**Kick-off memo: desktop companion robot with screen eyes**

We need the electronic core of a small companion for children and adults who want a desk pet without a phone or a network. It shows two animated eyes and reacts to a pat on the brow, a stroke under the chin, a sound, and being lifted or shaken. Owners dress it in plush shells, and it must also look finished without one. It does not drive or walk.

Plan for 20,000 a year.

**Fit**
- The shells' soft cradle is fixed. It takes a body 90 mm wide and 78 mm high, and gives 1 mm a side.
- The cradle has a rib at top centre, 3.5 mm wide, with its lower edge level at 74 mm above the desk. The core slides in backwards, with its face outward.
- Depth over everything: 80 mm at most. Mass: 160 g at most.
- It stands upright on a desk without help.

**Eyes**
- Each lit eye is at least 20 mm across, and lit to its edge when seen from ahead.

**Power**
- 17 hours of use at a mean 0.4 W from a 3.7 V supply.
- Recharged within 6 hours over USB-C. The port must accept the largest standard plug body, 12.35 x 6.5 mm.
- The owner can switch it off and still charge it.

**Abuse**
- Trim around an eye holds a 90 N pull for ten seconds.
- An eye takes a 70 N thumb without load on its screen.
- The charging port takes 20 N from a plug.
- It survives a 1 m fall from a desk.
- Indoor use, no water rating.

**Our shop**
We are a small maker of moulded electronic toys. A mould may have one side action at most. Assembly is by hand with screwdrivers, without welding or curing glue.

**Design reasoning**

**What the brief fixes**

The cradle sets the outline at 90 x 78 mm, so the freedom is in the depth. The energy is 17 h x 0.4 W = 6.8 Wh. The loads that shape parts are 90 N outward on an eye's trim, 70 N inward on an eye, and 20 N at the port. There is no driven axis; the power slider is all that moves.

**An eye larger than its screen**

A 0.71 inch round panel shows an 18 mm picture, short of the 20 mm asked. A 1.28 inch panel is big enough, but its glass is about 36 mm across. Two need 72 mm, and the domed face is less than 70 mm wide inside at the depth where they would sit. So I keep the small panel and put a thick plano-convex acrylic lens before it.

With a 14.5 mm radius, 8.2 mm of acrylic and 2.25 mm of air, the magnification is 1 / (1 − (8.2/1.49 + 2.25) x 0.49/14.5) = 1.35. The window is 22.4 mm, which by this near-axis figure needs 22.4/1.35 = 16.6 mm of picture. Toward the edge it takes more, an estimated 17.6 mm. That leaves 0.2 mm a side, against 0.15 mm of play for the panel in its pocket, so a ray trace with tolerances must show whether the rim stays lit.

The face is domed, and it drops 7 to 8 mm across each 32.8 mm eye pocket. Splaying the eyes outward by 12 degrees takes up 32.8 x sin 12° = 6.8 mm of that, so the trim sits evenly on the dome. The pocket walls then need 13 degrees of taper, so that the housing still leaves a straight mould. Each panel sits 0.8 mm outward of its axis, which centres the picture for someone straight ahead.

**Holding the eyes against a pull and a thumb**

Glue is out, and screws in a 29 mm trim ring would show. The bezel is ABS with four snap arms that pass through notches in the pocket and catch behind ledges. Each arm takes 90/4 = 22.5 N, acting 1.25 mm off the middle of a section 1.5 x 4.35 mm. Bending gives 17 MPa and direct pull 3.5 MPa, together about 21 MPa, or half of ABS's yield.

A snap that goes in by hand could also come out. The barbs catch 0.6 mm and are raked 12 degrees, so a pull draws them on. Once the internal carrier is screwed in, a rib stands 0.2 mm behind each arm, and 0.4 mm of catch remains whatever the friction. The price is that an eye can be removed only with the carrier out.

The lens's rim is trapped between bezel and pocket floor, with 0.2 mm of free travel. A thumb closes that gap and lands on the floor, leaving 2.05 mm of air over the panel. A foam ring, 3 mm squeezed to 2.25 mm, keeps dust out and the barbs up against their ledges.

**Cell, boards and the depth**

I choose a 1,900 mAh lithium polymer cell, 10 x 34 x 52 mm and about 35 g. The 6.8 Wh ask for 6.8/3.7 = 1.84 Ah, and the 1,800 mAh cell of this size would stop after 16.7 h. A round 18 mm cell would take 8 mm more height from the charging board above it and add about 10 g. The pouch lies flat, centred 25 mm above the desk, to keep the weight low.

One board cannot serve both ends. Standing behind the eyes, it would be nearly 40 mm from the outside of the back panel, too far for a charging socket. So there are two:
- The main board, 66 x 30 mm, stands behind the eyes with controller, touch, shake and sound inputs.
- The charge board, 38 x 26 mm, lies over the cell and carries the charger, with the USB-C socket and slide switch at its rear edge.

A plug pushes 20 N at 7 mm from the charge board's centre line. The 2 mm locating peg, 10.3 mm from the screw, then sees about 24 N if it takes the whole push, or 8 MPa in shear. It stands on a post about 7 mm tall, which bends as well, so a rib ties that post to the screw's boss.

A single ABS carrier ties this together: cups for both displays in front, a four-sided bay for the cell behind, and posts for both boards. It is moulded with one slide, for the charge board's boss and peg. Soft foam on the cell's faces grips it and leaves room for swelling. That foam also bows the bay's floor, so the rear housing's support ribs have ramped noses that pass under it.

**A body that is soft to hold**

Two ABS housings, 85 x 68 mm at the joint and with 1.8 mm walls, are closed by four screws from behind. A bare hard shell would show that joint and slide on a desk. Overmoulding would leave the joint open too. A separate silicone sleeve of about 40 Shore A covers it, grips the desk and takes knocks. Pockets inside lighten it. Its rear mouth is 0.94 of the housing's widest outline, so it stretches about 6 percent on the way over (1/0.94) and stays tight. Its top groove is 4.2 mm wide, with its floor 73 mm above the desk, and flares to 8.2 mm at the rear to find the cradle's rib. The stretched rear band lifts that floor by up to about 1.2 mm, and a level floor would then touch the rib. So from 3 mm behind the joint it slopes down at 7.5 degrees, which makes 1.3 mm where the lift is greatest, and leaves the silicone under it about 1 mm thick or more.

**Touch without buttons**

Buttons would need moving parts and a firm push through the plush. Two flex circuits, copper between PET films and 0.2 mm thick, act as capacitive electrodes at brow and chin. A flat film bends only one way at a time, so each bed is a tilted flat with a rolled wing on either side. At 20,000 a year they are laser-cut, which also makes their 1.2 mm slits. Each film has its own tail, so no wire is soldered to it.

**Leads and order of work**

Four flex tails run round the main board's edges into flip-lock sockets, in loops that leave slack for plugging. The carrier's slot is open at the top, so the brow's tail and the microphone's leads are laid in, not threaded. Three wires join the boards and three come from the cell.

Everything builds up on the front housing:
1. Electrodes, eyes and microphone.
2. The carrier with its displays.
3. The main board and its tails.
4. The cell, then the charge board, with the cell plugged in last.
5. The rear housing, which carries nothing, and then the sleeve.

The ten screws are equal: 2 x 8 mm, thread-forming. For service, the sleeve peels off and four screws open the back.

**Check against the brief**

- Cradle: met on outline, 90.4 mm wide over the sleeve's fine mould seams and under 78 mm high. The rib is to be tested. It has 0.35 mm a side, and 1 mm below it at the front. Toward the rear the groove's floor slopes down by about as much as the stretched band lifts it, or slightly more, which keeps about 1 mm there too. The fit is still to be tried in a cradle.
- Depth: met, about 68.4 mm from lens to switch knob.
- Mass: not shown yet. I aimed at 130 g; my tally by groups is nearer 147 g, to be weighed. That is only 8 percent under the 160 g, so the sleeve and housings have to be worked out from their volumes.
- Standing upright: to be tested.
- Lit eye: met on size, 22.4 mm high and 21.9 mm wide from ahead. Light right to the edge is to be tested.
- 17 hours: open. A new cell holds 1.9 x 3.7 = 7.03 Wh, or 17.6 h at the full 0.4 W. That is 3 percent to spare, which the cell will lose as it ages, and the charge left when the 3.3 V regulator drops out comes off it too. If a discharge test at 0.4 W stops short of 17 h, it takes a larger cell.
- Recharge: 1,900/360 mA = 5.3 h plus the taper at the end; the 6 hours are to be tested. If the taper adds more than 0.7 h, the charge current must go up.
- Plug body: met, the recess is 13.4 x 7.4 mm. The switch cuts the load and leaves charging alive.
- 90 N pull: to be tested. The arms run at about half of yield by calculation; their roots and the ledges still need a pull test.
- 70 N thumb: to be tested. The arm notches break the floor under the lens's rim in four places. Between them it is almost 2 mm wide toward the nose, but only about 0.35 mm on the outer side, and there is none under the gate's flat of the right lens, which lies outward.
- 20 N at the port: to be tested. The peg's shear is low, but the post under it also bends sideways. Alone it would carry 20 x 7/10.3 = 13.6 N at 7.8 mm, about 38 MPa at its 3.05 mm root and near ABS's yield. How much the rib relieves it must be worked out, and the post thickened if that is too little.
- 1 m fall: to be tested, above all face down, where the lenses stand about 8 mm ahead of the sleeve and land first.
- Touch, shake and sound: to be tested. A plush shell fitted with the core switched on can read as a touch for up to about a minute, until the touch chips take it as their new baseline; the controller must reset them sooner.
- Shop: met, with no more than one slide in a mould, and screws, snaps and self-adhesive films.

design.py (build123d, millimetres) builds the pieces and their assembly, and ends with product, the parts list, where each made piece names the folder of its shop programs. Its other words: bodies: what moves as one, the first standing still; joins: how the copies of a body hold; joints: a tree, each at 0 in the pose drawn; holds_by: the pair that keeps a setting, or hand, or load; flexible: thin and springy; stops: copies that meet at the end of a range; cables: drawn only; order: each copy with the way it comes from, and how far; show: about six seconds of the product at work; in_place: wound, tied or threaded where it sits; yearly: how many are made in a year; spec: the ratings, loads, sizes and flows of such a product. Part 1 of 2:

FILE: design.py
"""The heart of a plush desktop companion, with two screen eyes, two touch electrodes and a shake sensor.

Housings, sleeve, carrier and electrodes share the core's frame: X to the right, Y up from the waist (the widest line),
Z toward the viewer from the housings' parting. Bezel, lens, gasket and display stand on the axis of an eye.
"""

import math
from functools import cache

from build123d import *


# Outer forms: half width, height over and under the waist, fullness of the upper and of the lower outline,
# then for front and rear the depth, the share of the outline that is flat, and the fullness of the shoulder
WAIST = 33
HOUSING = (42.5, 39, 29, 2.3, 2.5, (26, 0.15, 2.5), (38, 0.45, 2.1))
SLEEVE = (45, 44.6, 33.5, 2.15, 2.45, (27, 0.15, 2.5), (15.5, 0.93, 2))
FACE_Z, BACK_Z, SLEEVE_END_Z = HOUSING[5][0], -HOUSING[6][0], -SLEEVE[6][0]
WALL, DRAFT, RIB_DRAFT = 1.8, 1, 0.6
SHUT_OFF = 4  # the draft where steel shuts on steel
REBATE_WALL, TONGUE_PLAY, TONGUE_LEAD, TONGUE_H = 0.85, 0.15, 0.2, 1.5

# Sleeve: 40 Shore A; behind the waist its bore falls away faster than the housing, so that the rear band stays stretched and keeps the lip on the face
SLEEVE_BORE, SLEEVE_MOUTH = (*HOUSING[:6], (27, *HOUSING[6][1:])), 0.94  # it ends in a straight mouth, this share of the waist
OPENING = [(0, -23.6), (8.4, -23.3), (17.2, -22), (26, -19.1), (33, -14.1), (36.9, -7.3), (38.3, 0), (37.5, 10), (33.7, 19.5), (27, 26.8), (17.8, 30.7), (8.4, 31.3), (0, 31.3)]
LIP_R, LIP_H = 1.1, 1.7
GROOVE_W, GROOVE_Y, GROOVE_R, GROOVE_BLEND = 4.2, 40, 0.6, 0.8
GROOVE_FLARE = 2  # at the groove's rear end
GROOVE_FALL, GROOVE_FALL_Z, FLARE_FALL = 7.5, -3, 1  # the stretched rear band lifts the groove's floor by up to 1.2, so from here it slopes down, and the flare lies lower
SLEEVE_SKIN, SOLE_SKIN = 1.2, 2
TOP_POCKET_X, TOP_POCKET_PITCH, TOP_POCKET_W, TOP_POCKETS = 5.7, 4.9, 2.8, 4
SOLE_POCKET_PITCH, SOLE_POCKET_W, SOLE_POCKETS = 6.2, 3.7, 11
CHEEK_POCKET_AT, CHEEK_POCKET_W, CHEEK_POCKET_ANGLE = (37.5, -18), 5, 55
POCKET_Z = (-6, 13)
KEY_Y, KEY_Z = (3.5, 20.5), 8  # pads on the housing's sides, which key the sleeve
SEAM = [(38.8, 3), (41.5, 2.7), (44, 0.9), (46, 1.2)]
SEAM_W, SEAM_H = 0.4, 0.2

# Eyes; heights are along the eye's axis, from the face
EYE_X, EYE_Y, EYE_Z, SPLAY = 19.5, 2, 22.8, 12
EYE_TAPER = SPLAY + DRAFT  # lets a splayed pocket leave a straight mould
POCKET_D, POCKET_FLOOR, FLOOR_BACK, FLOOR_HOLE_D, SOCKET_D = 32.8, -2, -3.2, 24.6, 35
FOOT_Z = POCKET_FLOOR + 0.2  # bezel and lens overtravel to the floor as the barbs catch
TAB_ANGLE, TABS = 33, 4
ARM_ANGLES = range(45, 360, 360 // TABS)
NOTCH_R, NOTCH_W, LEDGE, GUIDE_WALL = (11, 17.3), 4.7, -8, 1.2  # at the ledge, from where a notch widens to the face
BEZEL_FOOT_D, BEZEL_D, BEZEL_RIM_D, BEZEL_H, BEZEL_WALL = 31.5, 31.4, 29.4, 3.5, 1.3
WINDOW_D, WINDOW_TOP, WINDOW_LAND, LENS_SEAT_D = 22.4, 1.8, 0.6, 25
ARM_R, ARM_W, ARM_TOP, ARM_FALL, ARM_EDGE_R = 17.1, 5, -0.6, 1.2, 0.3  # a tab lies under the face, and slopes away from the skirt
ARM_T, ARM_END, HEEL_R, GUSSET_H, BARB, BARB_LAND, BARB_RAKE, ROOT_R = 1.5, -9.6, 14.05, 1.4, 0.6, 0.3, 12, 0.4
GATE_POCKET = (3, 0.4)  # in the skirt's foot, running out into its cone, for the gate's vestige
LENS_R, LENS_RIM_D, LENS_GATE_FLAT = 14.5, 27.6, 13.4  # magnifies 1.35 times
LENS_RIM_TOP = WINDOW_TOP - WINDOW_LAND
SCREEN_X = 0.8  # a screen sits this far outward of its splayed axis, so that from ahead it is centred in the window
GASKET_D, GASKET_BORE, GASKET_T = 24.2, 19.8, 3
DISPLAY_D, DISPLAY_T, DISPLAY_FRONT = 20.1, 1.8, -4.05  # 0.71 inch TFT
DISPLAY_LEDGE_W, DISPLAY_LEDGE_Y, DISPLAY_STEP = 10, 12.2, 0.6

# Flex tails: each runs round an edge of the main board, in a loop that lets it draw back out of its socket
FLEX_W, TOUCH_W, FLEX_T, STIFFENER = 4.5, 3.5, 0.2, (3.5, 0.3)  # eight and six contacts at 0.5, 0.3 thick in the socket
BOND_L, FOLD_R, FOLD_OUT, FLEX_R = 1.5, 1.3, 1.6, 2.2
RUN_Z, CHIN_RUN_Z, DISPLAY_LOOP_Y, LOW_LOOP_Y, HIGH_LOOP_Y = 5.3, 11, 1.1, 3, 35

# Face
PORT_Y, PORT_D = 12.1, 1.5
DIMPLE_Y, DIMPLE_D, DIMPLE_DEPTH, GATE_D = -2.1, 3.7, 0.4, 1.4
PIN_AT, PIN_HOLE_D, PIN_TUBE_D = (29.4, 18.7), 3.6, 5.8
BOSSES = [((29, 24.5), 3), ((23.3, -20.1), 2.4)]  # screw bosses, and the recess that cores each from the front
RECESS_FLOOR_Z = 13
SLOT_W, SLOT_H, BROW_SLOT_Y, CHIN_SLOT_Y = 9, 1.8, 19.3, -14.3

# Touch electrodes: the right half of each outline as corners (x, y, radius), its slit, and the relief (y, width, flare) beside its tail
GLUE, BED_MARGIN, BED_WALL, BED_END_Z = 0.03, 0.6, 1.5, 9  # adhesive, and the wall behind a bed
TAIL_W, TAIL_R, SLIT_W = 7.5, 1.1, 1.2
NECK_Z, NECK_L = 17, 3  # where a tail narrows to its contacts
BROW = [(6.8, 19.1, 20), (21.2, 19.3, 0.6), (25.4, 24.2, 10), (27.7, 28.7, 2), (19, 33.3, 25), (9, 35.2, 25)]
BROW_SLIT, BROW_RELIEF = ((17, 25), (22.4, 18.3)), (20.2, 2, 40)
CHIN = [(4.6, -15.5, 0.3), (15.6, -15.2, 2.3), (15.6, -22.7, 3.2), (7, -24.2, 20)]
CHIN_SLIT, CHIN_RELIEF = ((9.1, -19.6), (17, -19.6)), (-16, 1.8, 30)

# A flat film bends one way at a time, so each lies on a tilted flat with a rolled wing on either side
# y and z of the tail's root, the flat's tilt and its half width there, the slant of the wings' rolls and their radius
BROW_LIE = (20.1, 24, 24, 6, 18, 52)
CHIN_LIE = (-15.5, 24.1, -36, 4.5, 0, 85)
SWELL_Y = 26  # above this, under the sleeve, the brow's bed rises out of the dome

# Screws and bosses
SCREW_D, SCREW_L, SCREW_HEAD_D, SCREW_HEAD_H = 2, 8, 3.8, 1.66
PILOT_D, CLEAR_D, BOSS_D, POST_D, LEAD_IN = 1.6, 2.3, 5, 4.4, 0.3
WELL_W, WELL_WALL, WELL_SEAT = 4.6, 1.4, 2
MIC_D, MIC_T, MIC_Z, MIC_BOSS_D, MIC_GRIP = 5.5, 2.7, 23.9, 7.6, 0.3

# Carrier
PLATE_FRONT, PLATE_T = 10, 1.5
PLATE_BACK = PLATE_FRONT - PLATE_T
LEAD_SLOT_W = 9.2  # open to the top, so that tails and leads are laid in, not threaded
PLATE = [(LEAD_SLOT_W / 2, 0, 1), (LEAD_SLOT_W / 2, 29, 2), (12.5, 29, 3), (16, 21.2, 3), (32.7, 21.2, 3), (32.7, -7, 6), (28.5, -16.8, 2), (7, -16.8, 2), (3.5, -24, 3)]
CARRIER_SCREWS, POST_ROOF = [(-9, 25.5), (9, 25.5), (0, -20.5)], 3.6
CUP_D, CUP_WALL, DISPLAY_PLAY, COVE_R = 26.4, 1.4, 0.15, 0.6
KEEPER_W, KEEPER_PLAY, KEEPER_TOP = 1.4, 0.2, LEDGE + 1
PIN_D, PIN_H = 3.2, 2.5
FLEX_WINDOW, FLEX_WINDOW_AT = (9, 5.6), (17.6, 15)
BOARD_RIB_X, RIB_T = 5.7, 1.1

# Cell, size 103450, 52 long with its protection board; its cushions let it swell 9 %
CELL, CELL_Y, CELL_R, CELL_PLAY = (52, 10, 34), -8.3, 2, 0.6
BAY_WALL, BAY_END_Z, BAY_PLAY, BAY_LEAD_IN, BAY_NOTCH = 1.1, -26, 0.25, 0.45, (3, 9)
BAY_RIBS, BAY_RIB_PITCH, BAY_RIB_Z, BAY_RAMP = 4, 11, -20, (1, 3)
PAD, PAD_R, PAD_T, PAD_GAP, BACKER_T = (42, 8), 1, 2, 1.35, 1.5
CUSHION, CUSHION_T, CUSHION_GAP = (40, 24), 1.5, 1.15  # soft polyurethane foam, 8 to 15 kPa at 25 %; the gap is that at the bay's mouth
BAY = (CELL[0] + 2 * CELL_PLAY, CELL[1] + 2 * CUSHION_GAP)
CELL_Z = PLATE_BACK - PAD_GAP - CELL[2] / 2
CELL_STOP_Z = CELL_Z - CELL[2] / 2 - PAD_GAP - BACKER_T

# Boards, each in its own frame with its parts on top
BOARD_T, BOARD_R, BOARD_HOLE_D = 1, 1.5, 2.2
MAIN, MAIN_CORNER, MAIN_Y, MAIN_Z = (66, 30), 16, 17, 2.4
MAIN_HOLE, MAIN_NOTCH = (27, 0.5), (36, 5)
FPC_SOCKET, FPC_CHEEK, FPC_MOUTH, FPC_GRIP = (5.6, 2), 1.3, 0.8, 0.15  # depth and height of a flip-lock socket
DISPLAY_SOCKET_Y, CHIN_SOCKET_Y, BROW_SOCKET_Y = -4.3, -4.7, 9.7
MIC_SOCKET, SUPPLY_SOCKET = (22.5, -11), (-23, -11)
CHARGE, CHARGE_Y, CHARGE_Z = (38, 26), 6.4, -23
CHARGE_HOLE_Y, PEG_Y, PEG_D, PEG_H, PEG_POST_D, PEG_PLAY = 0, -10.3, 2, 1.6, 2.8, 0.1
CELL_SOCKET, OUTLET_SOCKET = (-12, -8.5), (14.5, -8.5)
RAIL_END_Z, RAIL_GRIP, RAIL_WALL, RAIL_PLAY = -29, 1.2, 1.3, 0.25
SH_2, SH_3, PH_3 = (4, 2.9, 4.3), (5, 2.9, 4.3), (7.9, 4.5, 6)  # JST SH and PH headers
SOCKET_WALL, SOCKET_FLOOR, PLUG_HEAD, PLUG_GRIP = 0.45, 1, 2, 0.04
PLUG_END_Z, MOUTH_Z = MAIN_Z - BOARD_T - SH_2[2] - PLUG_HEAD, MAIN_Z - BOARD_T - FPC_MOUTH
LEAD_D, HARNESS_D, CELL_WIRE_D = 0.6, 0.8, 1  # 32, 28 and 26 AWG

# Back panel
USB_AT, USB_SHELL, USB_MOUTH, USB_TONGUE = (-7, 10.85), (8.94, 3.26, 6.8), (8.34, 2.56, 6.2), (6.69, 0.7, 4.45)  # USB Type-C receptacle
USB_PLAY, PLUG_ROOM, PLUG_ROOM_R, PLUG_ROOM_DEPTH = 0.3, (13.4, 7.4), 1, 0.75  # takes the largest USB Type-C overmould, 12.35 x 6.5
HOOD_WALL, HOOD_H, FLARE = 1.4, 1.2, 16
SWITCH_AT, SWITCH, LEVER, LEVER_L, THROW = (8, 9.2), (8.6, 4.4, 4.7), 2, 3, 2
KNOB, FLANGE, LEVER_GRIP = (4.2, 4, 3.2), (11, 4.2, 1.1), 0.08
CAP_PLAY, CAP_OVERTRAVEL = 0.3, 0.55
LAMP_AT, LAMP_HOLE_D, REAR_GATE_Y = (-15.6, 10.6), 1.5, -5
USB_Y, LEVER_Y, LAMP_Y = (CHARGE_Y + BOARD_T + height / 2 for height in (USB_SHELL[1], SWITCH[2], LAMP_HOLE_D))

# Places, in the core's frame
SIDES = (-1, 1)
ON_BASE = (Align.CENTER, Align.CENTER, Align.MIN)
UNDER_TOP = (Align.CENTER, Align.CENTER, Align.MAX)
CORE = Location((0, 0, WAIST), (90, 0, 0))
EYE = {side: Location((side * EYE_X, EYE_Y, EYE_Z), (0, side * SPLAY, 0)) for side in SIDES}
SCREEN = {side: EYE[side] * Pos(side * SCREEN_X, 0, DISPLAY_FRONT) for side in SIDES}
BEZEL = {side: CORE * EYE[side] * Rot(Z=90 + side * (TAB_ANGLE - ARM_ANGLES[0] - 90)) for side in SIDES}
MAIN_BOARD = Location((0, MAIN_Y, MAIN_Z), (0, 180, 0))
CHARGE_BOARD = Location((0, CHARGE_Y, CHARGE_Z), (-90, 0, 0))
SEAT = (EYE[1] * Pos(Z=DISPLAY_FRONT)).position
NOTCH_ANGLES = range(TAB_ANGLE, 360, 360 // TABS)
BOSS_POINTS = [(side * x, y) for (x, y), _ in BOSSES for side in SIDES]
POST_POINTS = [(side * MAIN_HOLE[0], MAIN_Y + MAIN_HOLE[1]) for side in SIDES]
PIN_POINTS = [(side * PIN_AT[0], PIN_AT[1]) for side in SIDES]


def tan(degrees):
    return math.tan(math.radians(degrees))


def squircle(angle, fullness):
    """The point at that angle on a unit superellipse."""
    c, s = math.cos(math.radians(angle)), math.sin(math.radians(angle))
    r = (abs(c) ** fullness + abs(s) ** fullness) ** (-1 / fullness)
    return r * c, r * s


def ring(points):
    """A smooth closed wire through evenly spread points, upright at the first, which is its widest."""
    upright = Vector(0, Vector(points[1]).Y - Vector(points[-1]).Y, Vector(points[1]).Z - Vector(points[-1]).Z) / 2
    return Wire([Edge.make_spline([*points, points[0]], [upright, upright], parameters=list(range(len(points) + 1)), scale=False)])


def waist_points(form, inset=0):
    """The front outline of an outer form, anticlockwise from the right."""
    half, top, bottom, upper, lower = form[:5]
    points = []
    for angle in range(0, 360, 15):
        height, fullness = (top, upper) if angle < 180 else (bottom, lower)
        x, y = squircle(angle, fullness)
        points.append(Vector(x * (half - inset), y * (height - inset)))
    return points


def waistline(form, inset):
    return Face(ring(waist_points(form, inset)))


def crown_rings(form, inset, angles):
    """Sections of an outer form, from its back (-90) over the waist (0) to its front (90)."""
    rings = []
    for angle in angles:
        depth, flat, fullness = form[5] if angle > 0 else form[6]
        across, along = squircle(angle, fullness)
        rings.append(ring([point * (flat + (1 - flat) * across) + Vector(0, 0, along * (depth - inset)) for point in waist_points(form, inset)]))
    return rings


@cache
def pebble(form, inset=0):
    """An outer form as one lofted solid, or the same so far under its skin."""
    with BuildPart() as body:
        loft([Face(section) for section in crown_rings(form, inset, range(-90, 91, 10))])
    return body.part


def on_face(x, y):
    """The point of the housing's face that lies behind (x, y), and its normal."""
    return max(pebble(HOUSING).find_intersection_points(Axis((x, y, 0), (0, 0, 1))), key=lambda hit: hit[0].Z)


def symmetric(corners):
    """A polygon from the corners (x, y, radius) of its right half."""
    both = corners + [(-x, y, r) for x, y, r in reversed(corners)]
    with BuildSketch() as sketch:
        with BuildLine():
            FilletPolyline([corner[:2] for corner in both], radius=[corner[2] for corner in both], close=True)
        make_face()
    return sketch.sketch


def slot_between(start, end, width):
    """A round-ended slot."""
    run = Vector(end) - Vector(start)
    with BuildSketch() as sketch:
        with Locations(Vector(start) + run / 2):
            SlotCenterToCenter(run.length, width, rotation=math.degrees(math.atan2(run.Y, run.X)))
    return sketch.sketch


def outward(point, width, reach=15):
    """A slot from a boss out through the housing's side."""
    return slot_between(point, Vector(point) + Vector(point).normalized() * reach, width)


def pilot_holes(points, mouth_z, end_z):
    """Cored pilots with a lead-in, for thread-forming screws that enter toward +Z."""
    mouth = PILOT_D / 2 + tan(RIB_DRAFT) * SCREW_D * 2
    with BuildPart() as holes:
        with Locations([(x, y, mouth_z) for x, y in points]):
            Cone(mouth, mouth - tan(RIB_DRAFT) * (end_z - mouth_z), end_z - mouth_z, align=ON_BASE)
            Cone(mouth + LEAD_IN, mouth - 0.05, LEAD_IN, align=ON_BASE)
    return holes.part


# Electrodes


def foil_outline(corners, slit, relief):
    """An electrode seen from the front, with its slits."""
    relief_y, relief_d, relief_flare = relief
    inward = -math.copysign(1, relief_y)
    with BuildSketch() as sketch:
        add(symmetric(corners))
        with Locations((0, relief_y)):
            Rectangle(TAIL_W + relief_d, 2 * TAIL_R)
        for side in SIDES:
            relief_x = side * (TAIL_W + relief_d) / 2
            add(slot_between(*[(side * x, y) for x, y in slit], SLIT_W), mode=Mode.SUBTRACT)
            for flare in (0, relief_flare):
                add(slot_between((relief_x, relief_y), (relief_x + side * 4 * tan(flare), relief_y + 4 * inward), relief_d), mode=Mode.SUBTRACT)
    return sketch.sketch


def flat_place(lie):
    """The front of an electrode's flat middle, at the root of its tail."""
    y, z, tilt = lie[:3]
    return Location((0, y, z), (-tilt, 0, 0))


def wing_place(lie):
    """Within that flat: where the right wing starts to roll, about its own Y."""
    half, slant = lie[3:5]
    return Location((half, 0), slant)


@cache
def foil_form(lie, under=0):
    """All that lies behind an electrode's front, or behind the surface so far under it."""
    radius = lie[5]
    with BuildPart() as form:
        with BuildSketch(Plane(flat_place(lie) * wing_place(lie) * Rot(X=90))):
            with Locations((0, -radius)):
                Circle(radius - under)
                Rectangle(radius, 2 * (radius - under), align=(Align.MAX, Align.CENTER))
        extrude(amount=FACE_Z, both=True)
        split(bisect_by=Plane.YZ)
        mirror(about=Plane.YZ)
    return form.part


def tail_path(*corners, radius=FLEX_R):
    """The middle of a flex tail, seen from the side, through corners (y, z)."""
    with BuildLine(Plane.YZ) as path:
        FilletPolyline(corners, radius=radius)
    return path.wire()


def tail_roll(lie):
    """The middle of a tail, from its root round into the slot and back to its neck."""
    root, centre = ((flat_place(lie) * Pos(Z=-depth)).position for depth in (FLEX_T / 2, TAIL_R))
    way, radius = -math.copysign(1, root.Y), TAIL_R - FLEX_T / 2
    y = centre.Y + way * radius
    with BuildLine(Plane.YZ) as path:
        RadiusArc((root.Y, root.Z), (y, centre.Z), way * radius)
        Line((y, centre.Z), (y, NECK_Z))
    return path.wire()


def film_section(point, heading, width):
    return Plane(point, x_dir=(1, 0, 0), z_dir=heading) * Face.make_rect(width, FLEX_T)


def film(path, width):
    with BuildPart() as strip:
        sweep(film_section(path @ 0, path % 0, width), path)
    return strip.part


def brow_path():
    """Over the main board's top edge and down into its socket"""
    y = (tail_roll(BROW_LIE) @ 1).Y
    return tail_path((y, NECK_Z), (y, RUN_Z), (HIGH_LOOP_Y, RUN_Z), (HIGH_LOOP_Y, MOUTH_Z), (MAIN_Y + BROW_SOCKET_Y, MOUTH_Z))


def chin_path():
    """Up in front of the cell, under the main board's edge and up into its socket"""
    y = (tail_roll(CHIN_LIE) @ 1).Y
    return tail_path((y, NECK_Z), (y, CHIN_RUN_Z), (LOW_LOOP_Y, CHIN_RUN_Z), (LOW_LOOP_Y, MOUTH_Z), (MAIN_Y + CHIN_SOCKET_Y, MOUTH_Z))


def electrode(outline, lie, path):
    with BuildPart() as foil:
        extrude(outline, amount=FACE_Z, dir=(0, 0, 1))
        add(foil_form(lie), mode=Mode.INTERSECT)
        add(foil_form(lie, FLEX_T), mode=Mode.SUBTRACT)
        with Locations(flat_place(lie)):
            Box(SLOT_W, SLOT_W, SLOT_H, align=(Align.CENTER, Align.MAX if lie[0] > 0 else Align.MIN, Align.CENTER), mode=Mode.SUBTRACT)
        add(film(tail_roll(lie), TAIL_W))
        with BuildSketch(Plane.XZ.offset(-(path @ 0).Y)):
            Polygon((-TAIL_W / 2, NECK_Z), (-TOUCH_W / 2, NECK_Z - NECK_L), (TOUCH_W / 2, NECK_Z - NECK_L), (TAIL_W / 2, NECK_Z), align=None)
        extrude(amount=FLEX_T / 2, both=True)
        add(film(path, TOUCH_W))
        with Locations(Plane(path @ 1, x_dir=(1, 0, 0), z_dir=path % 1)):
            Box(TOUCH_W, STIFFENER[1], STIFFENER[0], align=UNDER_TOP)
    return foil.part


def make_brow_electrode():
    return electrode(foil_outline(BROW, BROW_SLIT, BROW_RELIEF), BROW_LIE, brow_path())


def make_chin_electrode():
    return electrode(foil_outline(CHIN, CHIN_SLIT, CHIN_RELIEF), CHIN_LIE, chin_path())


# Housings


def sleeve_keys():
    """The two side pads, tapering both ways from the parting."""
    with BuildPart() as pads:
        with BuildSketch():
            with Locations([(side * SLEEVE[0], sum(KEY_Y) / 2) for side in SIDES]):
                Rectangle(20, KEY_Y[1] - KEY_Y[0])
        extrude(amount=KEY_Z, both=True, taper=2 * DRAFT)
        add(pebble(SLEEVE, SLEEVE_SKIN), mode=Mode.INTERSECT)
    return pads.part


def brow_swell():
    """Carries the brow electrode on under the sleeve, where the dome falls away from it"""
    with BuildPart() as swell:
        with BuildSketch(Plane.XY.offset(BED_END_Z)):
            add(symmetric(BROW))
            offset(amount=BED_MARGIN - 0.1)
        extrude(amount=FACE_Z - BED_END_Z, dir=(0, 0, 1), taper=DRAFT)
        add(foil_form(BROW_LIE), mode=Mode.INTERSECT)
        split(bisect_by=Plane.XZ.offset(-SWELL_Y), keep=Keep.BOTTOM)
    return swell.part


@cache
def housing_skin(form=HOUSING):
    with BuildPart() as skin:
        add(pebble(form))
        add(sleeve_keys())
        add(brow_swell())
    return skin.part


def notch(angle, top, wall=0):
    """The window for a snap arm, or the wall round it; it opens toward the nose, so that it draws along the mould."""
    inner = NOTCH_R[1] - wall if wall else NOTCH_R[0]
    outer, half = NOTCH_R[1] + wall, NOTCH_W / 2 + wall
    with BuildPart() as shaft:
        for rise in (0, top - LEDGE):
            lean = Vector(-tan(SPLAY) * rise, 0).rotate(Axis.Z, -angle)
            draft = tan(SHUT_OFF) * rise
            r0, r1 = inner + min(lean.X, 0) - draft, outer + max(lean.X, 0) + tan(DRAFT) * rise
            t0, t1 = -half + min(lean.Y, 0) - draft, half + max(lean.Y, 0) + draft
            with BuildSketch(Plane.XY.offset(LEDGE + rise).rotated((0, 0, angle))):
                Polygon((r0, t0), (r1, t0), (r1, t1), (r0, t1), align=None)
        loft(ruled=True)
    return shaft.part


def eye_pocket():
    """The pocket for the right bezel, with its floor opening and four notches."""
    slope, top, end = tan(EYE_TAPER), 3, FLOOR_BACK - 0.3
    with BuildPart() as pocket:
        with Locations((0, 0, POCKET_FLOOR)):
            Cone(POCKET_D / 2 + slope * POCKET_FLOOR, POCKET_D / 2 + slope * top, top - POCKET_FLOOR, align=ON_BASE)
        with Locations((SCREEN_X, 0, end)):
            Cone(FLOOR_HOLE_D / 2, FLOOR_HOLE_D / 2 - slope * end, -end, align=ON_BASE)
        for angle in NOTCH_ANGLES:
            add(notch(angle, top))
    return pocket.part


def eye_socket():
    """The pocket's wall and floor from behind, with a guide and a raked ledge for each barb"""
    slope, rise, run = tan(EYE_TAPER), 5, 2 * GUIDE_WALL
    with BuildPart() as socket:
        with Locations((0, 0, FLOOR_BACK)):
            Cone(SOCKET_D / 2, SOCKET_D / 2 + slope * rise, rise, align=ON_BASE)
        for angle in NOTCH_ANGLES:
            add(notch(angle, FLOOR_BACK + rise, GUIDE_WALL))
            with BuildSketch(Plane.XZ.rotated((0, 0, angle))):
                with Locations((NOTCH_R[1], LEDGE)):
                    Polygon((0, 0), (run, 0), (run, run * tan(BARB_RAKE)), align=None)
            extrude(amount=NOTCH_W, both=True, mode=Mode.SUBTRACT)
    return socket.part


@cache
def face_openings():
    """All that passes through the face: eye pockets, tail slots, microphone port and the carrier's pin holes."""
    with BuildPart() as openings:
        add(EYE[1] * eye_pocket())
        mirror(about=Plane.YZ)
        with BuildSketch(Plane.XY.offset(FACE_Z - 2 * WALL - 0.5)):
            with Locations((0, BROW_SLOT_Y), (0, CHIN_SLOT_Y)):
                Rectangle(SLOT_W, SLOT_H)
        extrude(amount=3 * WALL)
        with Locations((0, PORT_Y, MIC_Z)):
            Cylinder(PORT_D / 2, 2 * WALL, align=ON_BASE)
        with Locations([(x, y, PLATE_FRONT) for x, y in PIN_POINTS]):
            Cone(PIN_HOLE_D / 2 - 0.1, PIN_HOLE_D / 2, 11, align=ON_BASE)
    return openings.part


def foil_beds(wall=0):
    """The shallow recesses in which the electrodes lie, or the same with the wall behind and round them."""
    beds = []
    for corners, lie in ((BROW, BROW_LIE), (CHIN, CHIN_LIE)):
        with BuildPart() as bed:
            with BuildSketch(Plane.XY.offset(BED_END_Z)):
                add(symmetric(corners))
                offset(amount=BED_MARGIN + wall)
            extrude(amount=FACE_Z, dir=(0, 0, 1))
            add(foil_form(lie, FLEX_T + GLUE + wall), mode=Mode.SUBTRACT)
        beds.append(bed.part)
    return beds


@cache
def front_outside():
    """The front housing before it is hollowed."""
    with BuildPart() as front:
        add(housing_skin())
        split(bisect_by=Plane.XY, keep=Keep.TOP)
        add(foil_beds(), mode=Mode.SUBTRACT)
        add(face_openings(), mode=Mode.SUBTRACT)
        for (x, y), recess_d in BOSSES:
            with Locations([(side * x, y, RECESS_FLOOR_Z) for side in SIDES]):
                Cone(recess_d / 2 - 0.1, recess_d / 2, 8, align=ON_BASE, mode=Mode.SUBTRACT)
        with Locations((0, DIMPLE_Y, FACE_Z)):
            Cone(DIMPLE_D / 2 - DIMPLE_DEPTH, DIMPLE_D / 2, DIMPLE_DEPTH, align=UNDER_TOP, mode=Mode.SUBTRACT)
            Cone(GATE_D / 2 + DIMPLE_DEPTH / 2, GATE_D / 2, DIMPLE_DEPTH, align=UNDER_TOP)
    return front.part


@cache
def front_room():
    """The room inside the front housing, round its sockets and bosses"""
    rebate_h = TONGUE_H + 0.3
    with BuildPart() as room:
        add(pebble(HOUSING, WALL))
        split(bisect_by=Plane.XY, keep=Keep.TOP)
        extrude(waistline(HOUSING, REBATE_WALL), amount=rebate_h, dir=(0, 0, 1))
        add(foil_beds(BED_WALL), mode=Mode.SUBTRACT)
        socket = EYE[1] * eye_socket()
        add(socket, mode=Mode.SUBTRACT)
        mirror(socket, about=Plane.YZ, mode=Mode.SUBTRACT)
        # Screw bosses, each tied to the wall
        with BuildSketch():
            with Locations(BOSS_POINTS):
                Circle(BOSS_D / 2)
        extrude(amount=FACE_Z, taper=-DRAFT, mode=Mode.SUBTRACT)
        for point in BOSS_POINTS:
            extrude(Pos(Z=rebate_h + 0.3) * outward(point, 2), amount=FACE_Z, dir=(0, 0, 1), taper=-RIB_DRAFT, mode=Mode.SUBTRACT)
        add(pilot_holes(BOSS_POINTS, 0, RECESS_FLOOR_Z - 1.4))
        # Tubes and posts that take the carrier
        with BuildSketch(Plane.XY.offset(PLATE_FRONT)):
            with Locations(PIN_POINTS):
                Circle(PIN_TUBE_D / 2)
            with Locations(CARRIER_SCREWS):
                Circle(POST_D / 2)
        extrude(amount=FACE_Z, taper=-DRAFT, mode=Mode.SUBTRACT)
        with Locations([(x, y + PIN_TUBE_D / 2, PLATE_FRONT + 0.5) for x, y in PIN_POINTS]):
            Box(3, 2, FACE_Z, align=ON_BASE, mode=Mode.SUBTRACT)
        for point in CARRIER_SCREWS:
            add(pilot_holes([point], PLATE_FRONT, on_face(*point)[0].Z - POST_ROOF))
        # Microphone pocket
        with Locations((0, PORT_Y, MIC_Z - MIC_T)):
            Cone(MIC_BOSS_D / 2, MIC_BOSS_D / 2 + 0.1, 2 * MIC_T, align=ON_BASE, mode=Mode.SUBTRACT)
            Cylinder((MIC_D - MIC_GRIP) / 2, MIC_T, align=ON_BASE)
            Cone(MIC_D / 2 + LEAD_IN, (MIC_D - MIC_GRIP) / 2, 2 * LEAD_IN, align=ON_BASE)
    return room.part


def make_front_housing():
    with BuildPart() as housing:
        add(front_outside())
        add(front_room(), mode=Mode.SUBTRACT)
    return housing.part


def port_hole(margin=0):
    with BuildSketch() as sketch:
        with Locations((USB_AT[0], USB_Y)):
            SlotOverall(*(size + 2 * (USB_PLAY + margin) for size in USB_SHELL[:2]))
    return sketch.sketch


def knob_slot():
    with BuildSketch() as sketch:
        with Locations((SWITCH_AT[0], LEVER_Y)):
            RectangleRounded(KNOB[0] + THROW + 2 * CAP_OVERTRAVEL, KNOB[1] + 2 * CAP_PLAY, 0.6)
    return sketch.sketch


def port_hood():
    """A flared hood over the charging port, which leads the socket in and stiffens the thin floor of the plug's recess"""
    with BuildPart() as hood:
        extrude(Pos(Z=BACK_Z + WALL) * port_hole(HOOD_WALL), amount=HOOD_H, dir=(0, 0, 1))
        extrude(Pos(Z=BACK_Z + WALL) * port_hole(), amount=HOOD_H, dir=(0, 0, 1), taper=-FLARE, mode=Mode.SUBTRACT)
        split(bisect_by=Plane.XZ.offset(-(USB_Y - 0.8)), keep=Keep.BOTTOM)
    return hood.part


@cache
def back_openings():
    """All that passes through the rear housing: screw holes, charging port, switch slot and lamp hole"""
    with BuildPart() as openings:
        with Locations([(x, y, 0) for x, y in BOSS_POINTS]):
            Cylinder(CLEAR_D / 2, 2 * WELL_SEAT, align=UNDER_TOP)
        with BuildSketch(Plane.XY.offset(BACK_Z)):
            add(port_hole())
            add(knob_slot())
            with Locations((LAMP_AT[0], LAMP_Y)):
                Circle(LAMP_HOLE_D / 2)
        extrude(amount=WALL)
    return openings.part


@cache
def rear_outside():
    """The rear housing before it is hollowed, with its plug recess and four screw wells"""
    with BuildPart() as rear:
        add(housing_skin())
        split(bisect_by=Plane.XY, keep=Keep.BOTTOM)
        for point in BOSS_POINTS:
            extrude(Pos(Z=-WELL_SEAT) * outward(point, WELL_W), amount=-BACK_Z, dir=(0, 0, -1), taper=-DRAFT, mode=Mode.SUBTRACT)
        add(back_openings(), mode=Mode.SUBTRACT)
        with BuildSketch(Plane.XY.offset(BACK_Z)):
            with Locations((USB_AT[0], USB_Y)):
                RectangleRounded(*PLUG_ROOM, PLUG_ROOM_R)
        extrude(amount=PLUG_ROOM_DEPTH, mode=Mode.SUBTRACT)
    return rear.part


def tongue():
    """The rim that enters the front housing's rebate"""
    with BuildPart() as rim:
        loft([Pos(Z=z) * waistline(HOUSING, REBATE_WALL + TONGUE_PLAY + lead) for z, lead in ((0, 0), (TONGUE_H, TONGUE_LEAD))], ruled=True)
        extrude(waistline(HOUSING, WALL - 0.05), amount=TONGUE_H, dir=(0, 0, 1), mode=Mode.SUBTRACT)
    return rim.part


@cache
def rear_room():
    """The room inside the rear housing, round its wells, board rails and cell ribs"""
    edge, middle = CHARGE[0] / 2, CHARGE_Y + BOARD_T / 2
    rail_l, under_bay = RAIL_END_Z - BACK_Z, CELL_Y - BAY[1] / 2 - BAY_WALL - BAY_PLAY - tan(RIB_DRAFT) * 2 * (BAY_RIB_Z - BAY_END_Z)
    grooves = [(side * (edge + RAIL_PLAY / 2 - RAIL_GRIP), middle) for side in SIDES]
    with BuildPart() as room:
        add(pebble(HOUSING, WALL))
        split(bisect_by=Plane.XY, keep=Keep.BOTTOM)
        for point in BOSS_POINTS:
            extrude(outward(point, WELL_W + 2 * WELL_WALL), amount=-BACK_Z, dir=(0, 0, -1), taper=-DRAFT, mode=Mode.SUBTRACT)
        # Two grooved rails with flared mouths, which guide the housing onto the charge board and steady its corners
        with BuildSketch(Plane.XY.offset(RAIL_END_Z)):
            with Locations([(side * (edge + (RAIL_WALL + RAIL_PLAY - RAIL_GRIP) / 2), middle) for side in SIDES]):
                Rectangle(RAIL_GRIP + RAIL_PLAY + RAIL_WALL, BOARD_T + 2 * (RAIL_PLAY + RAIL_WALL))
        extrude(amount=-rail_l, taper=-RIB_DRAFT, mode=Mode.SUBTRACT)
        with BuildSketch(Plane.XY.offset(BACK_Z + WALL + 0.1)):
            with Locations(grooves):
                Rectangle(2 * RAIL_GRIP + RAIL_PLAY, BOARD_T + RAIL_PLAY)
        extrude(amount=rail_l, taper=-RIB_DRAFT)
        with BuildSketch(Plane.XY.offset(RAIL_END_Z - 1.5)):
            with Locations(grooves):
                Rectangle(2 * RAIL_GRIP + RAIL_PLAY, BOARD_T + RAIL_PLAY)
        extrude(amount=1.5, taper=-FLARE)
        # Lead-ins for the socket and the knob
        add(port_hood(), mode=Mode.SUBTRACT)
        extrude(Pos(Z=BACK_Z + WALL - LEAD_IN) * knob_slot(), amount=LEAD_IN + 0.05, dir=(0, 0, 1), taper=-45)
        # Stepped ribs: behind the cell's backer, and under the end of the bay
        for z, top in ((CELL_STOP_Z, CELL_Y + CELL[1] / 2), (BAY_RIB_Z, under_bay)):
            with BuildSketch(Plane.XY.offset(z)):
                with Locations((0, top - WAIST / 2)), GridLocations(BAY_RIB_PITCH, 0, BAY_RIBS, 1):
                    Rectangle(RIB_T + 2 * tan(RIB_DRAFT) * (BAY_RIB_Z - z), WAIST)
            extrude(amount=BACK_Z - z, taper=-RIB_DRAFT, mode=Mode.SUBTRACT)
        # The cushions bow the bay's floor: a ramp on each rib's nose passes under it
        rise, run = BAY_RAMP
        with BuildSketch(Plane.YZ):
            with Locations((under_bay - rise, BAY_RIB_Z)):
                Polygon((0, 0), (2 * rise, -2 * run), (2 * rise, 0), align=None)
        extrude(amount=(BAY_RIBS - 1) * BAY_RIB_PITCH / 2 + RIB_T, both=True)
    return room.part


def make_rear_housing():
    with BuildPart() as housing:
        add(rear_outside())
        add(rear_room(), mode=Mode.SUBTRACT)
        add(tongue())
    return housing.part


# Sleeve


def lip_points():
    """Where the sleeve's opening lies on the face, in step with the points of its outline."""
    right, left = OPENING, [(-x, y) for x, y in reversed(OPENING[1:-1])]
    middle = len(OPENING) // 2
    return [on_face(x, y)[0] for x, y in right[middle:] + left + right[:middle]]


def sleeve_body(proud=0):
    """The sleeve's form: from its rear edge over the waist to the lip, which rolls in and down into the housing."""
    waist, lip = waist_points(SLEEVE, -proud), lip_points()
    outs = [Vector(w.X - p.X, w.Y - p.Y).normalized() for w, p in zip(waist, lip)]
    crest = [p + out * LIP_R + Vector(0, 0, LIP_H + proud) for p, out in zip(lip, outs)]
    rings = crown_rings(SLEEVE, -proud, range(-90, 1, 10))
    for angle in range(10, 91, 10):
        across, along = squircle(angle, 2)
        rings.append(ring([Vector(c.X + (w.X - c.X) * across, c.Y + (w.Y - c.Y) * across, c.Z * along) for w, c in zip(waist, crest)]))
    for angle in (30, 60, 90):
        down, inward = squircle(angle, 2)
        rings.append(ring([c - out * LIP_R * inward - Vector(0, 0, LIP_R * (1 - down)) for c, out in zip(crest, outs)]))
    for step in range(9):
        rings.append(ring([Vector(p.X, p.Y, p.Z + (PLATE_FRONT - p.Z) * step / 8) for p in lip]))
    return Solid.make_loft(rings)


def sleeve_seams():
    """The fine bead that the mould's parting leaves on each side."""
    with BuildPart() as seams:
        with BuildSketch(Plane.XY.offset(SLEEVE_END_Z + 2)):
            with BuildLine():
                upper = Spline([(x, y + SEAM_W / 2) for x, y in SEAM])
                lower = Spline([(x, y - SEAM_W / 2) for x, y in SEAM])
                Line(upper @ 0, lower @ 0)
                Line(upper @ 1, lower @ 1)
            make_face()
        extrude(amount=FACE_Z - SLEEVE_END_Z, dir=(0, 0, 1))
        mirror(about=Plane.YZ)
        add(sleeve_body(SEAM_H), mode=Mode.INTERSECT)
    return seams.part


@cache
def sleeve_outside():
    """The sleeve before it is hollowed: rounded lips, top groove with its blend, sole and seams."""
    top, mouth = SLEEVE[1], (GROOVE_W / 2 + GROOVE_FLARE) * math.sqrt(2)
    with BuildPart() as sleeve:
        add(sleeve_body())
        with BuildSketch():
            with Locations((0, GROOVE_Y)):
                RectangleRounded(GROOVE_W, top, GROOVE_R, align=(Align.CENTER, Align.MIN))
        extrude(amount=2 * FACE_Z, both=True, mode=Mode.SUBTRACT)
        with Locations((0, GROOVE_Y - FLARE_FALL + top / 2, SLEEVE_END_Z)):
            Box(mouth, top, mouth, rotation=(0, 45, 0), mode=Mode.SUBTRACT)
        rim = sleeve.edges().filter_by(GeomType.BSPLINE).filter_by(lambda edge: abs(edge.center().X) < GROOVE_W / 2 + 0.1)
        fillet(rim.filter_by_position(Axis.Y, GROOVE_Y - 0.1, top + 1), GROOVE_BLEND)
        # The sloped floor, cut from the open groove toward the rear
        with BuildSketch(Plane(Location((0, GROOVE_Y, GROOVE_FALL_Z), (-GROOVE_FALL, 0, 0))).offset(5)):
            RectangleRounded(GROOVE_W - 0.1, top, GROOVE_R, align=(Align.CENTER, Align.MIN))
        extrude(amount=-FACE_Z, mode=Mode.SUBTRACT)
        split(bisect_by=Plane.XZ.offset(WAIST), keep=Keep.BOTTOM)
        add(sleeve_seams())
    return sleeve.part


def sleeve_pockets(places, width, height, skin):
    """Pockets that lighten the sleeve from inside and leave ribs between them."""
    with BuildPart() as pockets:
        with BuildSketch(Plane.XY.offset(POCKET_Z[0])):
            with Locations(places):
                Rectangle(width, height)
        extrude(amount=POCKET_Z[1] - POCKET_Z[0])
        add(pebble(SLEEVE, skin), mode=Mode.INTERSECT)
    return pockets.part


@cache
def sleeve_room():
    """The sleeve's bore with the pockets round it."""
    top, bottom = SLEEVE[1:3]
    crown = [(side * (TOP_POCKET_X + k * TOP_POCKET_PITCH), top) for k in range(TOP_POCKETS) for side in SIDES]
    sole = [((k - SOLE_POCKETS // 2) * SOLE_POCKET_PITCH, -bottom) for k in range(SOLE_POCKETS)]
    cheeks = [Location((side * CHEEK_POCKET_AT[0], CHEEK_POCKET_AT[1]), side * CHEEK_POCKET_ANGLE) for side in SIDES]
    with BuildPart() as room:
        add(housing_skin(SLEEVE_BORE))
        extrude(Face(ring([point * SLEEVE_MOUTH for point in waist_points(HOUSING)])), amount=-BACK_Z, dir=(0, 0, -1))
        add(sleeve_pockets(crown, TOP_POCKET_W, top, SLEEVE_SKIN))
        add(sleeve_pockets(sole, SOLE_POCKET_W, 2 * bottom - 16, SOLE_SKIN))
        add(sleeve_pockets(cheeks, CHEEK_POCKET_W, 16, SLEEVE_SKIN))
    return room.part


def make_sleeve():
    with BuildPart() as sleeve:
        add(sleeve_outside())
        add(sleeve_room(), mode=Mode.SUBTRACT)
    return sleeve.part


# Eyes


def make_lens():
    """A dome with a rim, trapped between bezel and pocket floor, so that a finger's push never reaches the glass.

    The dome is packed through the whole depth of the rim; the gate is cut off at the flat.
    """
    rim, dome_r = LENS_RIM_D / 2, WINDOW_D / 2 - 0.1
    top = LENS_RIM_TOP + LENS_R - math.sqrt(LENS_R**2 - dome_r**2)
    with BuildPart() as lens:
        with BuildSketch(Plane.XZ):
            with BuildLine():
                Polyline((0, top), (0, FOOT_Z), (rim, FOOT_Z), (rim - 0.1, LENS_RIM_TOP), (dome_r, LENS_RIM_TOP))
                RadiusArc((0, top), (dome_r, LENS_RIM_TOP), LENS_R)
            make_face()
        revolve(axis=Axis.Z)
        split(bisect_by=Plane.YZ.offset(LENS_GATE_FLAT), keep=Keep.BOTTOM)
    return lens.part


def arm_taper():
    """A snap arm's width, which narrows from the skirt's foot to the barb."""
    draft = SHUT_OFF - DRAFT
    with BuildPart() as wedge:
        with BuildSketch(Plane.XY.offset(ARM_END)):
            with Locations((ARM_R, 0)):
                Rectangle(6 * ARM_T, ARM_W - 2 * tan(draft) * (FOOT_Z - ARM_END))
        extrude(amount=BEZEL_H - ARM_END, taper=-draft)
    return wedge.part


def snap_arm():
    """A tab at the skirt's foot, backed by a pad inside, which turns down into an arm; the barb is raked back, so that a pull draws it onto its ledge."""
    inner, crest, skirt = ARM_R - ARM_T, NOTCH_R[1] + BARB, (BEZEL_FOOT_D - BEZEL_WALL) / 2
    knee, edge = (inner - 0.1, FOOT_Z - GUSSET_H), (ARM_R - 0.08, ARM_TOP - ARM_FALL)
    catch = [(r, LEDGE + (r - NOTCH_R[1]) * tan(BARB_RAKE)) for r in (crest, ARM_R)]
    with BuildPart() as arm:
        with BuildSketch(Plane.XZ) as profile:
            Polygon((HEEL_R - 0.1, WINDOW_TOP), (HEEL_R, FOOT_Z - 0.2), knee, (inner, ARM_END), (ARM_R, ARM_END), (crest, LEDGE - BARB_LAND), *catch,
                    edge, (skirt + 0.3, ARM_TOP), (skirt - 0.5, WINDOW_TOP), align=None)
            fillet(profile.vertices().sort_by_distance(edge)[0], ARM_EDGE_R)
            fillet(profile.vertices().sort_by_distance(knee)[0], ARM_T)
        extrude(amount=ARM_W, both=True)
        add(arm_taper(), mode=Mode.INTERSECT)
    return arm.part


def make_bezel():
    window, seat, rim, foot = WINDOW_D / 2, LENS_SEAT_D / 2, BEZEL_RIM_D / 2, BEZEL_FOOT_D / 2
    bore, hollow_z = foot - BEZEL_WALL, BEZEL_H - BEZEL_WALL - 0.5
    with BuildPart() as bezel:
        # A funnel in front; behind it the seat for the lens's rim, and a skirt round it
        with BuildSketch(Plane.XZ) as profile:
            with BuildLine():
                RadiusArc((rim - 0.3, BEZEL_H), (window, WINDOW_TOP), 9)
                Polyline((window, WINDOW_TOP), (window, LENS_RIM_TOP), (seat, LENS_RIM_TOP), (bore - 0.6, hollow_z),
                         (bore - 0.1, 0), (bore, FOOT_Z), (foot, FOOT_Z), (BEZEL_D / 2, 0), (rim, BEZEL_H), (rim - 0.3, BEZEL_H))
            make_face()
            fillet(profile.vertices().sort_by_distance((bore - 0.6, hollow_z, 0))[0], ROOT_R)
        revolve(axis=Axis.Z)
        with Locations((foot, 0, FOOT_Z)):
            Box(2 * GATE_POCKET[1], GATE_POCKET[0], BEZEL_H - FOOT_Z, align=ON_BASE, mode=Mode.SUBTRACT)
        with PolarLocations(0, TABS, ARM_ANGLES[0]):
            add(snap_arm())
    return bezel.part


def make_gasket():
    with BuildPart() as gasket:
        with BuildSketch():
            Circle(GASKET_D / 2)
            Circle(GASKET_BORE / 2, mode=Mode.SUBTRACT)
        extrude(amount=GASKET_T)
    return gasket.part


def display_outline(margin=0):
    with BuildSketch() as sketch:
        Circle(DISPLAY_D / 2 + margin)
        Rectangle(DISPLAY_LEDGE_W + 2 * margin, DISPLAY_LEDGE_Y + margin, align=(Align.CENTER, Align.MIN))
    return sketch.sketch


def make_display():
    with BuildPart() as display:
        extrude(display_outline(), amount=-DISPLAY_T)
        with Locations((0, DISPLAY_D / 2 + 0.2, 0)):
            Box(DISPLAY_D, DISPLAY_LEDGE_Y, DISPLAY_STEP, align=(Align.CENTER, Align.MIN, Align.MAX), mode=Mode.SUBTRACT)
    return display.part


def display_fold():
    """In the frame of its screen, the tail lies on the ledge, leaves it square and folds back along the axis."""
    y, z = DISPLAY_LEDGE_Y + FOLD_OUT, FLEX_T / 2 - DISPLAY_STEP
    return tail_path((DISPLAY_LEDGE_Y - BOND_L, z), (y, z), (y, z - 2 * FOLD_R), radius=FOLD_R)


def display_run():
    """From there down in front of the main board, round its notch and up; with the x at which the run starts."""
    x, y, z = (SCREEN[1] * Pos(display_fold() @ 1)).position
    return tail_path((y, z), (y, RUN_Z), (DISPLAY_LOOP_Y, RUN_Z), (DISPLAY_LOOP_Y, MOUTH_Z), (MAIN_Y + DISPLAY_SOCKET_Y, MOUTH_Z)), x


def display_socket_at(side):
    """On the main board: x, y and turn. The tail keeps the eye's splay through its bends, so its socket is turned to meet it square."""
    run, x = display_run()
    return -side * (x - run.length * tan(SPLAY)), DISPLAY_SOCKET_Y, -side * SPLAY

def make_right_display_tail():
    """A straight strip that only bends, and never edgewise"""
    fold, (run, x), done = display_fold(), display_run(), 0
    socket = MAIN_BOARD * Location(display_socket_at(1)[:2], display_socket_at(1)[2]) * Pos(Z=BOARD_T + FPC_MOUTH)
    stretches = []
    for edge in run.order_edges():
        steps = 1 if edge.geom_type == GeomType.LINE else 6
        places = [(done + edge.length * k / steps) / run.length for k in range(steps + 1)]
        stretches.append([Pos(X=x - t * run.length * tan(SPLAY)) * film_section(run @ t, run % t, FLEX_W * math.hypot(1, tan(SPLAY))) for t in places])
        done += edge.length
    stretches[0][0] = SCREEN[1] * film_section(fold @ 1, fold % 1, FLEX_W)
    stretches[-1][-1] = socket * film_section((0, 0, 0), (0, 1, 0), FLEX_W)
    with BuildPart() as tail:
        add(SCREEN[1] * film(fold, FLEX_W))
        for sections in stretches:
            loft(sections)
        with Locations(socket):
            Box(FLEX_W, *STIFFENER, align=(Align.CENTER, Align.MAX, Align.CENTER))
    return tail.part


def make_left_display_tail():
    with BuildPart() as tail:
        mirror(make_right_display_tail(), about=Plane.YZ)
    return tail.part


# Carrier


def cup(diameter, base_z, top):
    """A drafted drum for each eye, cut off square to that eye's axis."""
    with BuildPart() as drums:
        with BuildSketch(Plane.XY.offset(base_z)):
            with Locations((SEAT.X, SEAT.Y)):
                Circle(diameter / 2)
        extrude(amount=FACE_Z, taper=DRAFT)
        split(bisect_by=Plane(EYE[1]).offset(top), keep=Keep.BOTTOM)
        mirror(about=Plane.YZ)
    return drums.part


def keepers():
    """A rib behind the end of each snap arm: once the carrier is screwed in, no barb can leave its ledge."""
    reach = 4
    with BuildPart() as ribs:
        for angle in NOTCH_ANGLES:
            heel, top = ((EYE[1] * Rot(Z=angle) * Pos(ARM_R - ARM_T - KEEPER_PLAY, 0, z)).position for z in (ARM_END, KEEPER_TOP))
            tip = min(heel, top, key=lambda point: point.dot(Vector(1, 0).rotate(Axis.Z, angle)))
            with BuildSketch(Plane.XY.offset(top.Z)):
                with Locations(Location((tip.X, tip.Y), angle)):
                    Rectangle(reach, KEEPER_W, align=(Align.MAX, Align.CENTER))
            rib = extrude(amount=PLATE_FRONT - top.Z, taper=-RIB_DRAFT, mode=Mode.PRIVATE)
            add(rib.chamfer(LEAD_IN, None, [rib.edges().group_by(Axis.Z)[-1].sort_by_distance(tip)[0]]))
        mirror(about=Plane.YZ)
    return ribs.part


@cache
def cell_bay():
    """The sleeve that shields the cell on all four sides, notched for its leads; its walls run on into the cups."""
    length = FACE_Z - BAY_END_Z
    with BuildPart() as bay:
        with BuildSketch(Plane.XY.offset(BAY_END_Z)):
            with Locations((0, CELL_Y)):
                RectangleRounded(BAY[0] + 2 * BAY_WALL, BAY[1] + 2 * BAY_WALL, CELL_R + BAY_WALL)
        extrude(amount=length, taper=-RIB_DRAFT)
        with BuildSketch(Plane.XY.offset(BAY_END_Z)):
            with Locations((0, CELL_Y)):
                RectangleRounded(*BAY, CELL_R)
        extrude(amount=length, taper=RIB_DRAFT, mode=Mode.SUBTRACT)
        chamfer(bay.faces().sort_by(Axis.Z)[0].inner_wires()[0].edges(), BAY_LEAD_IN)
        with BuildSketch(Plane.XY.offset(BAY_END_Z)):
            with Locations((-BAY[0] / 2, CELL_Y)):
                Rectangle(4 * BAY_WALL, BAY_NOTCH[0])
        extrude(amount=BAY_NOTCH[1], taper=DRAFT, mode=Mode.SUBTRACT)
    return bay.part


def charge_mount():
    """On the bay's roof: the boss and the peg that hold the charge board, tied by a rib. The pilot stays blind over the cell."""
    height = CHARGE_Y - (CELL_Y + BAY[1] / 2 + BAY_WALL / 2)
    with BuildPart() as mount:
        with BuildSketch():
            with Locations((0, CHARGE_HOLE_Y)):
                Circle(POST_D / 2)
            with Locations((0, PEG_Y)):
                Circle(PEG_POST_D / 2)
            add(slot_between((0, CHARGE_HOLE_Y), (0, PEG_Y), RIB_T))
        extrude(amount=-height, taper=-DRAFT)
        with Locations((0, PEG_Y)):
            Cylinder(PEG_D / 2, PEG_H, align=ON_BASE)
        chamfer(mount.edges().group_by(Axis.Z)[-1], LEAD_IN)
    return CHARGE_BOARD * mount.part


def rib_coves():
    """The coves where the two board ribs stand on the bay's roof."""
    roof, radius = CELL_Y + BAY[1] / 2 + BAY_WALL, PLATE_T / 2
    with BuildPart() as coves:
        for z in (BAY_END_Z, PLATE_BACK):
            grown = tan(RIB_DRAFT) * (z - BAY_END_Z)
            half = RIB_T / 2 + grown + radius - 0.05
            with BuildSketch(Plane.XY.offset(z)):
                with Locations((BOARD_RIB_X, roof + grown + radius - 0.05)):
                    Rectangle(2 * half, radius + BAY_WALL / 4, align=(Align.CENTER, Align.MAX))
                    with GridLocations(2 * half, 0, 2, 1):
                        Circle(radius, mode=Mode.SUBTRACT)
        loft(ruled=True)
        mirror(about=Plane.YZ)
    return coves.part


@cache
def flex_windows():
    with BuildPart() as windows:
        with BuildSketch(Plane.XY.offset(PLATE_BACK)):
            with Locations([(side * FLEX_WINDOW_AT[0], FLEX_WINDOW_AT[1]) for side in SIDES]):
                Rectangle(*FLEX_WINDOW)
        extrude(amount=FACE_Z - PLATE_BACK, taper=-SHUT_OFF)
    return windows.part


@cache
def cup_rooms():
    """The rooms inside the cups, on both sides of the bay's wall, with their corners rounded."""
    with BuildPart() as rooms:
        add(cup(CUP_D - 2 * CUP_WALL, PLATE_BACK - 2 * COVE_R, DISPLAY_FRONT - DISPLAY_T - CUP_WALL))
        add(cell_bay(), mode=Mode.SUBTRACT)
        corners = rooms.edges().filter_by(GeomType.BSPLINE).filter_by(lambda edge: edge.bounding_box().size.Z > 2 * PLATE_T)
        fillet(corners, PLATE_T / 2)
        fillet(rooms.edges().filter_by(lambda edge: edge.bounding_box().min.Z > PLATE_FRONT), COVE_R)
    return rooms.part


def make_carrier():
    floor = -DISPLAY_T - GLUE
    with BuildPart() as carrier:
        extrude(Pos(Z=PLATE_BACK) * symmetric(PLATE), amount=PLATE_T, dir=(0, 0, 1))
        # The cell's bay behind the plate and two cups in front, each with a cove at its root
        add(split(cell_bay(), Plane.XY.offset(PLATE_BACK), Keep.BOTTOM, mode=Mode.PRIVATE))
        add(cup(CUP_D, PLATE_FRONT, DISPLAY_FRONT))
        sheet = carrier.faces().filter_by(Plane.XY).filter_by_position(Axis.Z, PLATE_BACK - 0.1, PLATE_FRONT + 0.1).sort_by(SortBy.AREA)
        fillet([edge for root in (sheet[0].outer_wire(), *sheet[1].inner_wires(), *sheet[2].inner_wires()) for edge in root.edges()], COVE_R)
        add(keepers())
        add(cup_rooms(), mode=Mode.SUBTRACT)
        # Keyed pockets for the displays
        for screen in SCREEN.values():
            loft([screen * Pos(Z=floor + rise) * display_outline(DISPLAY_PLAY + rise * tan(EYE_TAPER)) for rise in (0, 2)], ruled=True, mode=Mode.SUBTRACT)
        add(flex_windows(), mode=Mode.SUBTRACT)
        # Two stepped ribs: the charge board lies on their backs, the main board rests on the step
        root, back = CELL_Y + (BAY[1] + BAY_WALL) / 2, CHARGE_Y - tan(RIB_DRAFT) * (CHARGE_Z + CHARGE[1] / 2 - BAY_END_Z)
        add(rib_coves())
        for z, top in ((BAY_END_Z, back), (MAIN_Z, MAIN_Y - MAIN[1] / 2 + MAIN_NOTCH[1] + 3)):
            with BuildSketch(Plane.XY.offset(z)):
                with Locations([(side * BOARD_RIB_X, root) for side in SIDES]):
                    Rectangle(RIB_T + 2 * tan(RIB_DRAFT) * (z - BAY_END_Z), top - root, align=(Align.CENTER, Align.MIN))
            extrude(amount=PLATE_BACK - z, taper=-RIB_DRAFT)
        add(charge_mount())
        add(CHARGE_BOARD * Rot(Y=180) * pilot_holes([(0, CHARGE_HOLE_Y)], 0, SCREW_L - BOARD_T + 0.5), mode=Mode.SUBTRACT)
        # Posts for the main board, and pins that find the front housing
        with BuildSketch(Plane.XY.offset(MAIN_Z)):
            with Locations(POST_POINTS):
                Circle(POST_D / 2)
        extrude(amount=PLATE_BACK - MAIN_Z, taper=-DRAFT)
        add(pilot_holes(POST_POINTS, MAIN_Z, PLATE_FRONT), mode=Mode.SUBTRACT)
        with Locations([(x, y, PLATE_FRONT) for x, y in PIN_POINTS]):
            Cylinder(PIN_D / 2, PIN_H, align=ON_BASE)
        chamfer(carrier.edges(Select.LAST).group_by(Axis.Z)[-1], LEAD_IN)
        with BuildSketch(Plane.XY.offset(PLATE_BACK)):
            with Locations(CARRIER_SCREWS):
                Circle(CLEAR_D / 2)
        extrude(amount=PLATE_T, mode=Mode.SUBTRACT)
    return carrier.part


# Cell, boards and what sits on them


def make_cell():
    with BuildPart() as cell:
        with BuildSketch():
            RectangleRounded(*CELL[:2], CELL_R)
        extrude(amount=CELL[2] / 2, both=True)
        chamfer(cell.edges().filter_by(Plane.XY), 0.5)
    return cell.part


def flat_pad(size, thickness):
    with BuildPart() as pad:
        with BuildSketch():
            RectangleRounded(*size, PAD_R)
        extrude(amount=thickness)
    return pad.part


def make_cell_pad():
    return flat_pad(PAD, PAD_T)


def make_cell_cushion():
    return flat_pad(CUSHION, CUSHION_T)


def make_cell_backer():
    """The flat wall behind the rear pad; it spreads the push of the housing's ribs over the cell's edge."""
    return flat_pad(PAD, BACKER_T)


def main_outline():
    x, y, notch_x = MAIN[0] / 2, MAIN[1] / 2, MAIN_NOTCH[0] / 2
    return symmetric([(*corner, BOARD_R) for corner in ((notch_x, MAIN_NOTCH[1] - y), (notch_x, -y), (x, -y), (x, y - MAIN_CORNER), (x - MAIN_CORNER, y))])


def make_main_board():
    with BuildPart() as board:
        extrude(main_outline(), amount=BOARD_T, dir=(0, 0, 1))
        with Locations([(side * MAIN_HOLE[0], MAIN_HOLE[1]) for side in SIDES]):
            Hole(BOARD_HOLE_D / 2)
    return board.part


def charge_outline():
    with BuildSketch() as sketch:
        RectangleRounded(*CHARGE, BOARD_R)
    return sketch.sketch


def make_charge_board():
    with BuildPart() as board:
        extrude(charge_outline(), amount=BOARD_T)
        with Locations((0, CHARGE_HOLE_Y)):
            Hole(BOARD_HOLE_D / 2)
        with Locations((0, PEG_Y)):
            Hole((PEG_D + PEG_PLAY) / 2)
    return board.part


def plug_outline(size, grip=0):
    """A plug's body, with the rib that keys it."""
    with BuildSketch() as sketch:
        Rectangle(size[0] - 2 * SOCKET_WALL + grip, size[1] - 2 * SOCKET_WALL + grip)
        Rectangle(0.6, size[1] / 2, align=(Align.CENTER, Align.MIN))
    return sketch.sketch


def make_socket(size):
    with BuildPart() as socket:
        Box(*size, align=ON_BASE)
        extrude(Pos(Z=SOCKET_FLOOR) * plug_outline(size), amount=size[2], mode=Mode.SUBTRACT)
    return socket.part


def make_plug(size):
    with BuildPart() as plug:
        extrude(Pos(Z=SOCKET_FLOOR) * plug_outline(size, PLUG_GRIP), amount=size[2] - SOCKET_FLOOR)
        with Locations((0, 0, size[2])):
            Box(size[0], size[1] - 0.2, PLUG_HEAD, align=ON_BASE)
    return plug.part


def make_flex_socket(width):
    """A flip-lock socket for a tail of that width, with its mouth toward -Y."""
    with BuildPart() as socket:
        Box(width + 2 * FPC_CHEEK, *FPC_SOCKET, align=ON_BASE)
        with Locations((0, 0, FPC_MOUTH)):
            Box(width, FPC_SOCKET[0], STIFFENER[1] - FPC_GRIP, align=(Align.CENTER, Align.MAX, Align.CENTER), mode=Mode.SUBTRACT)
    return socket.part


def make_usb_socket():
    mouth = Plane.XZ.offset(-USB_SHELL[2] / 2).shift_origin((0, USB_SHELL[2] / 2, USB_SHELL[1] / 2))
    with BuildPart() as socket:
        with BuildSketch(mouth):
            SlotOverall(*USB_SHELL[:2])
        extrude(amount=USB_SHELL[2])
        with BuildSketch(mouth):
            SlotOverall(*USB_MOUTH[:2])
        extrude(amount=USB_MOUTH[2], mode=Mode.SUBTRACT)
        with BuildSketch(mouth.offset(USB_MOUTH[2])):
            Rectangle(*USB_TONGUE[:2])
        extrude(amount=-USB_TONGUE[2])
    return socket.part


def make_switch():
    with BuildPart() as switch:
        Box(*SWITCH, align=ON_BASE)
        with Locations((0, 0, SWITCH[2] / 2)):
            Box(LEVER + THROW, SWITCH[1], LEVER + 0.1, align=(Align.CENTER, Align.MIN, Align.CENTER), mode=Mode.SUBTRACT)
    return switch.part


def make_switch_lever():
    with BuildPart() as lever:
        with Locations((0, 0.05, SWITCH[2] / 2)):
            Box(LEVER, SWITCH[1] / 2 + LEVER_L - 0.05, LEVER, align=(Align.CENTER, Align.MIN, Align.CENTER))
    return lever.part
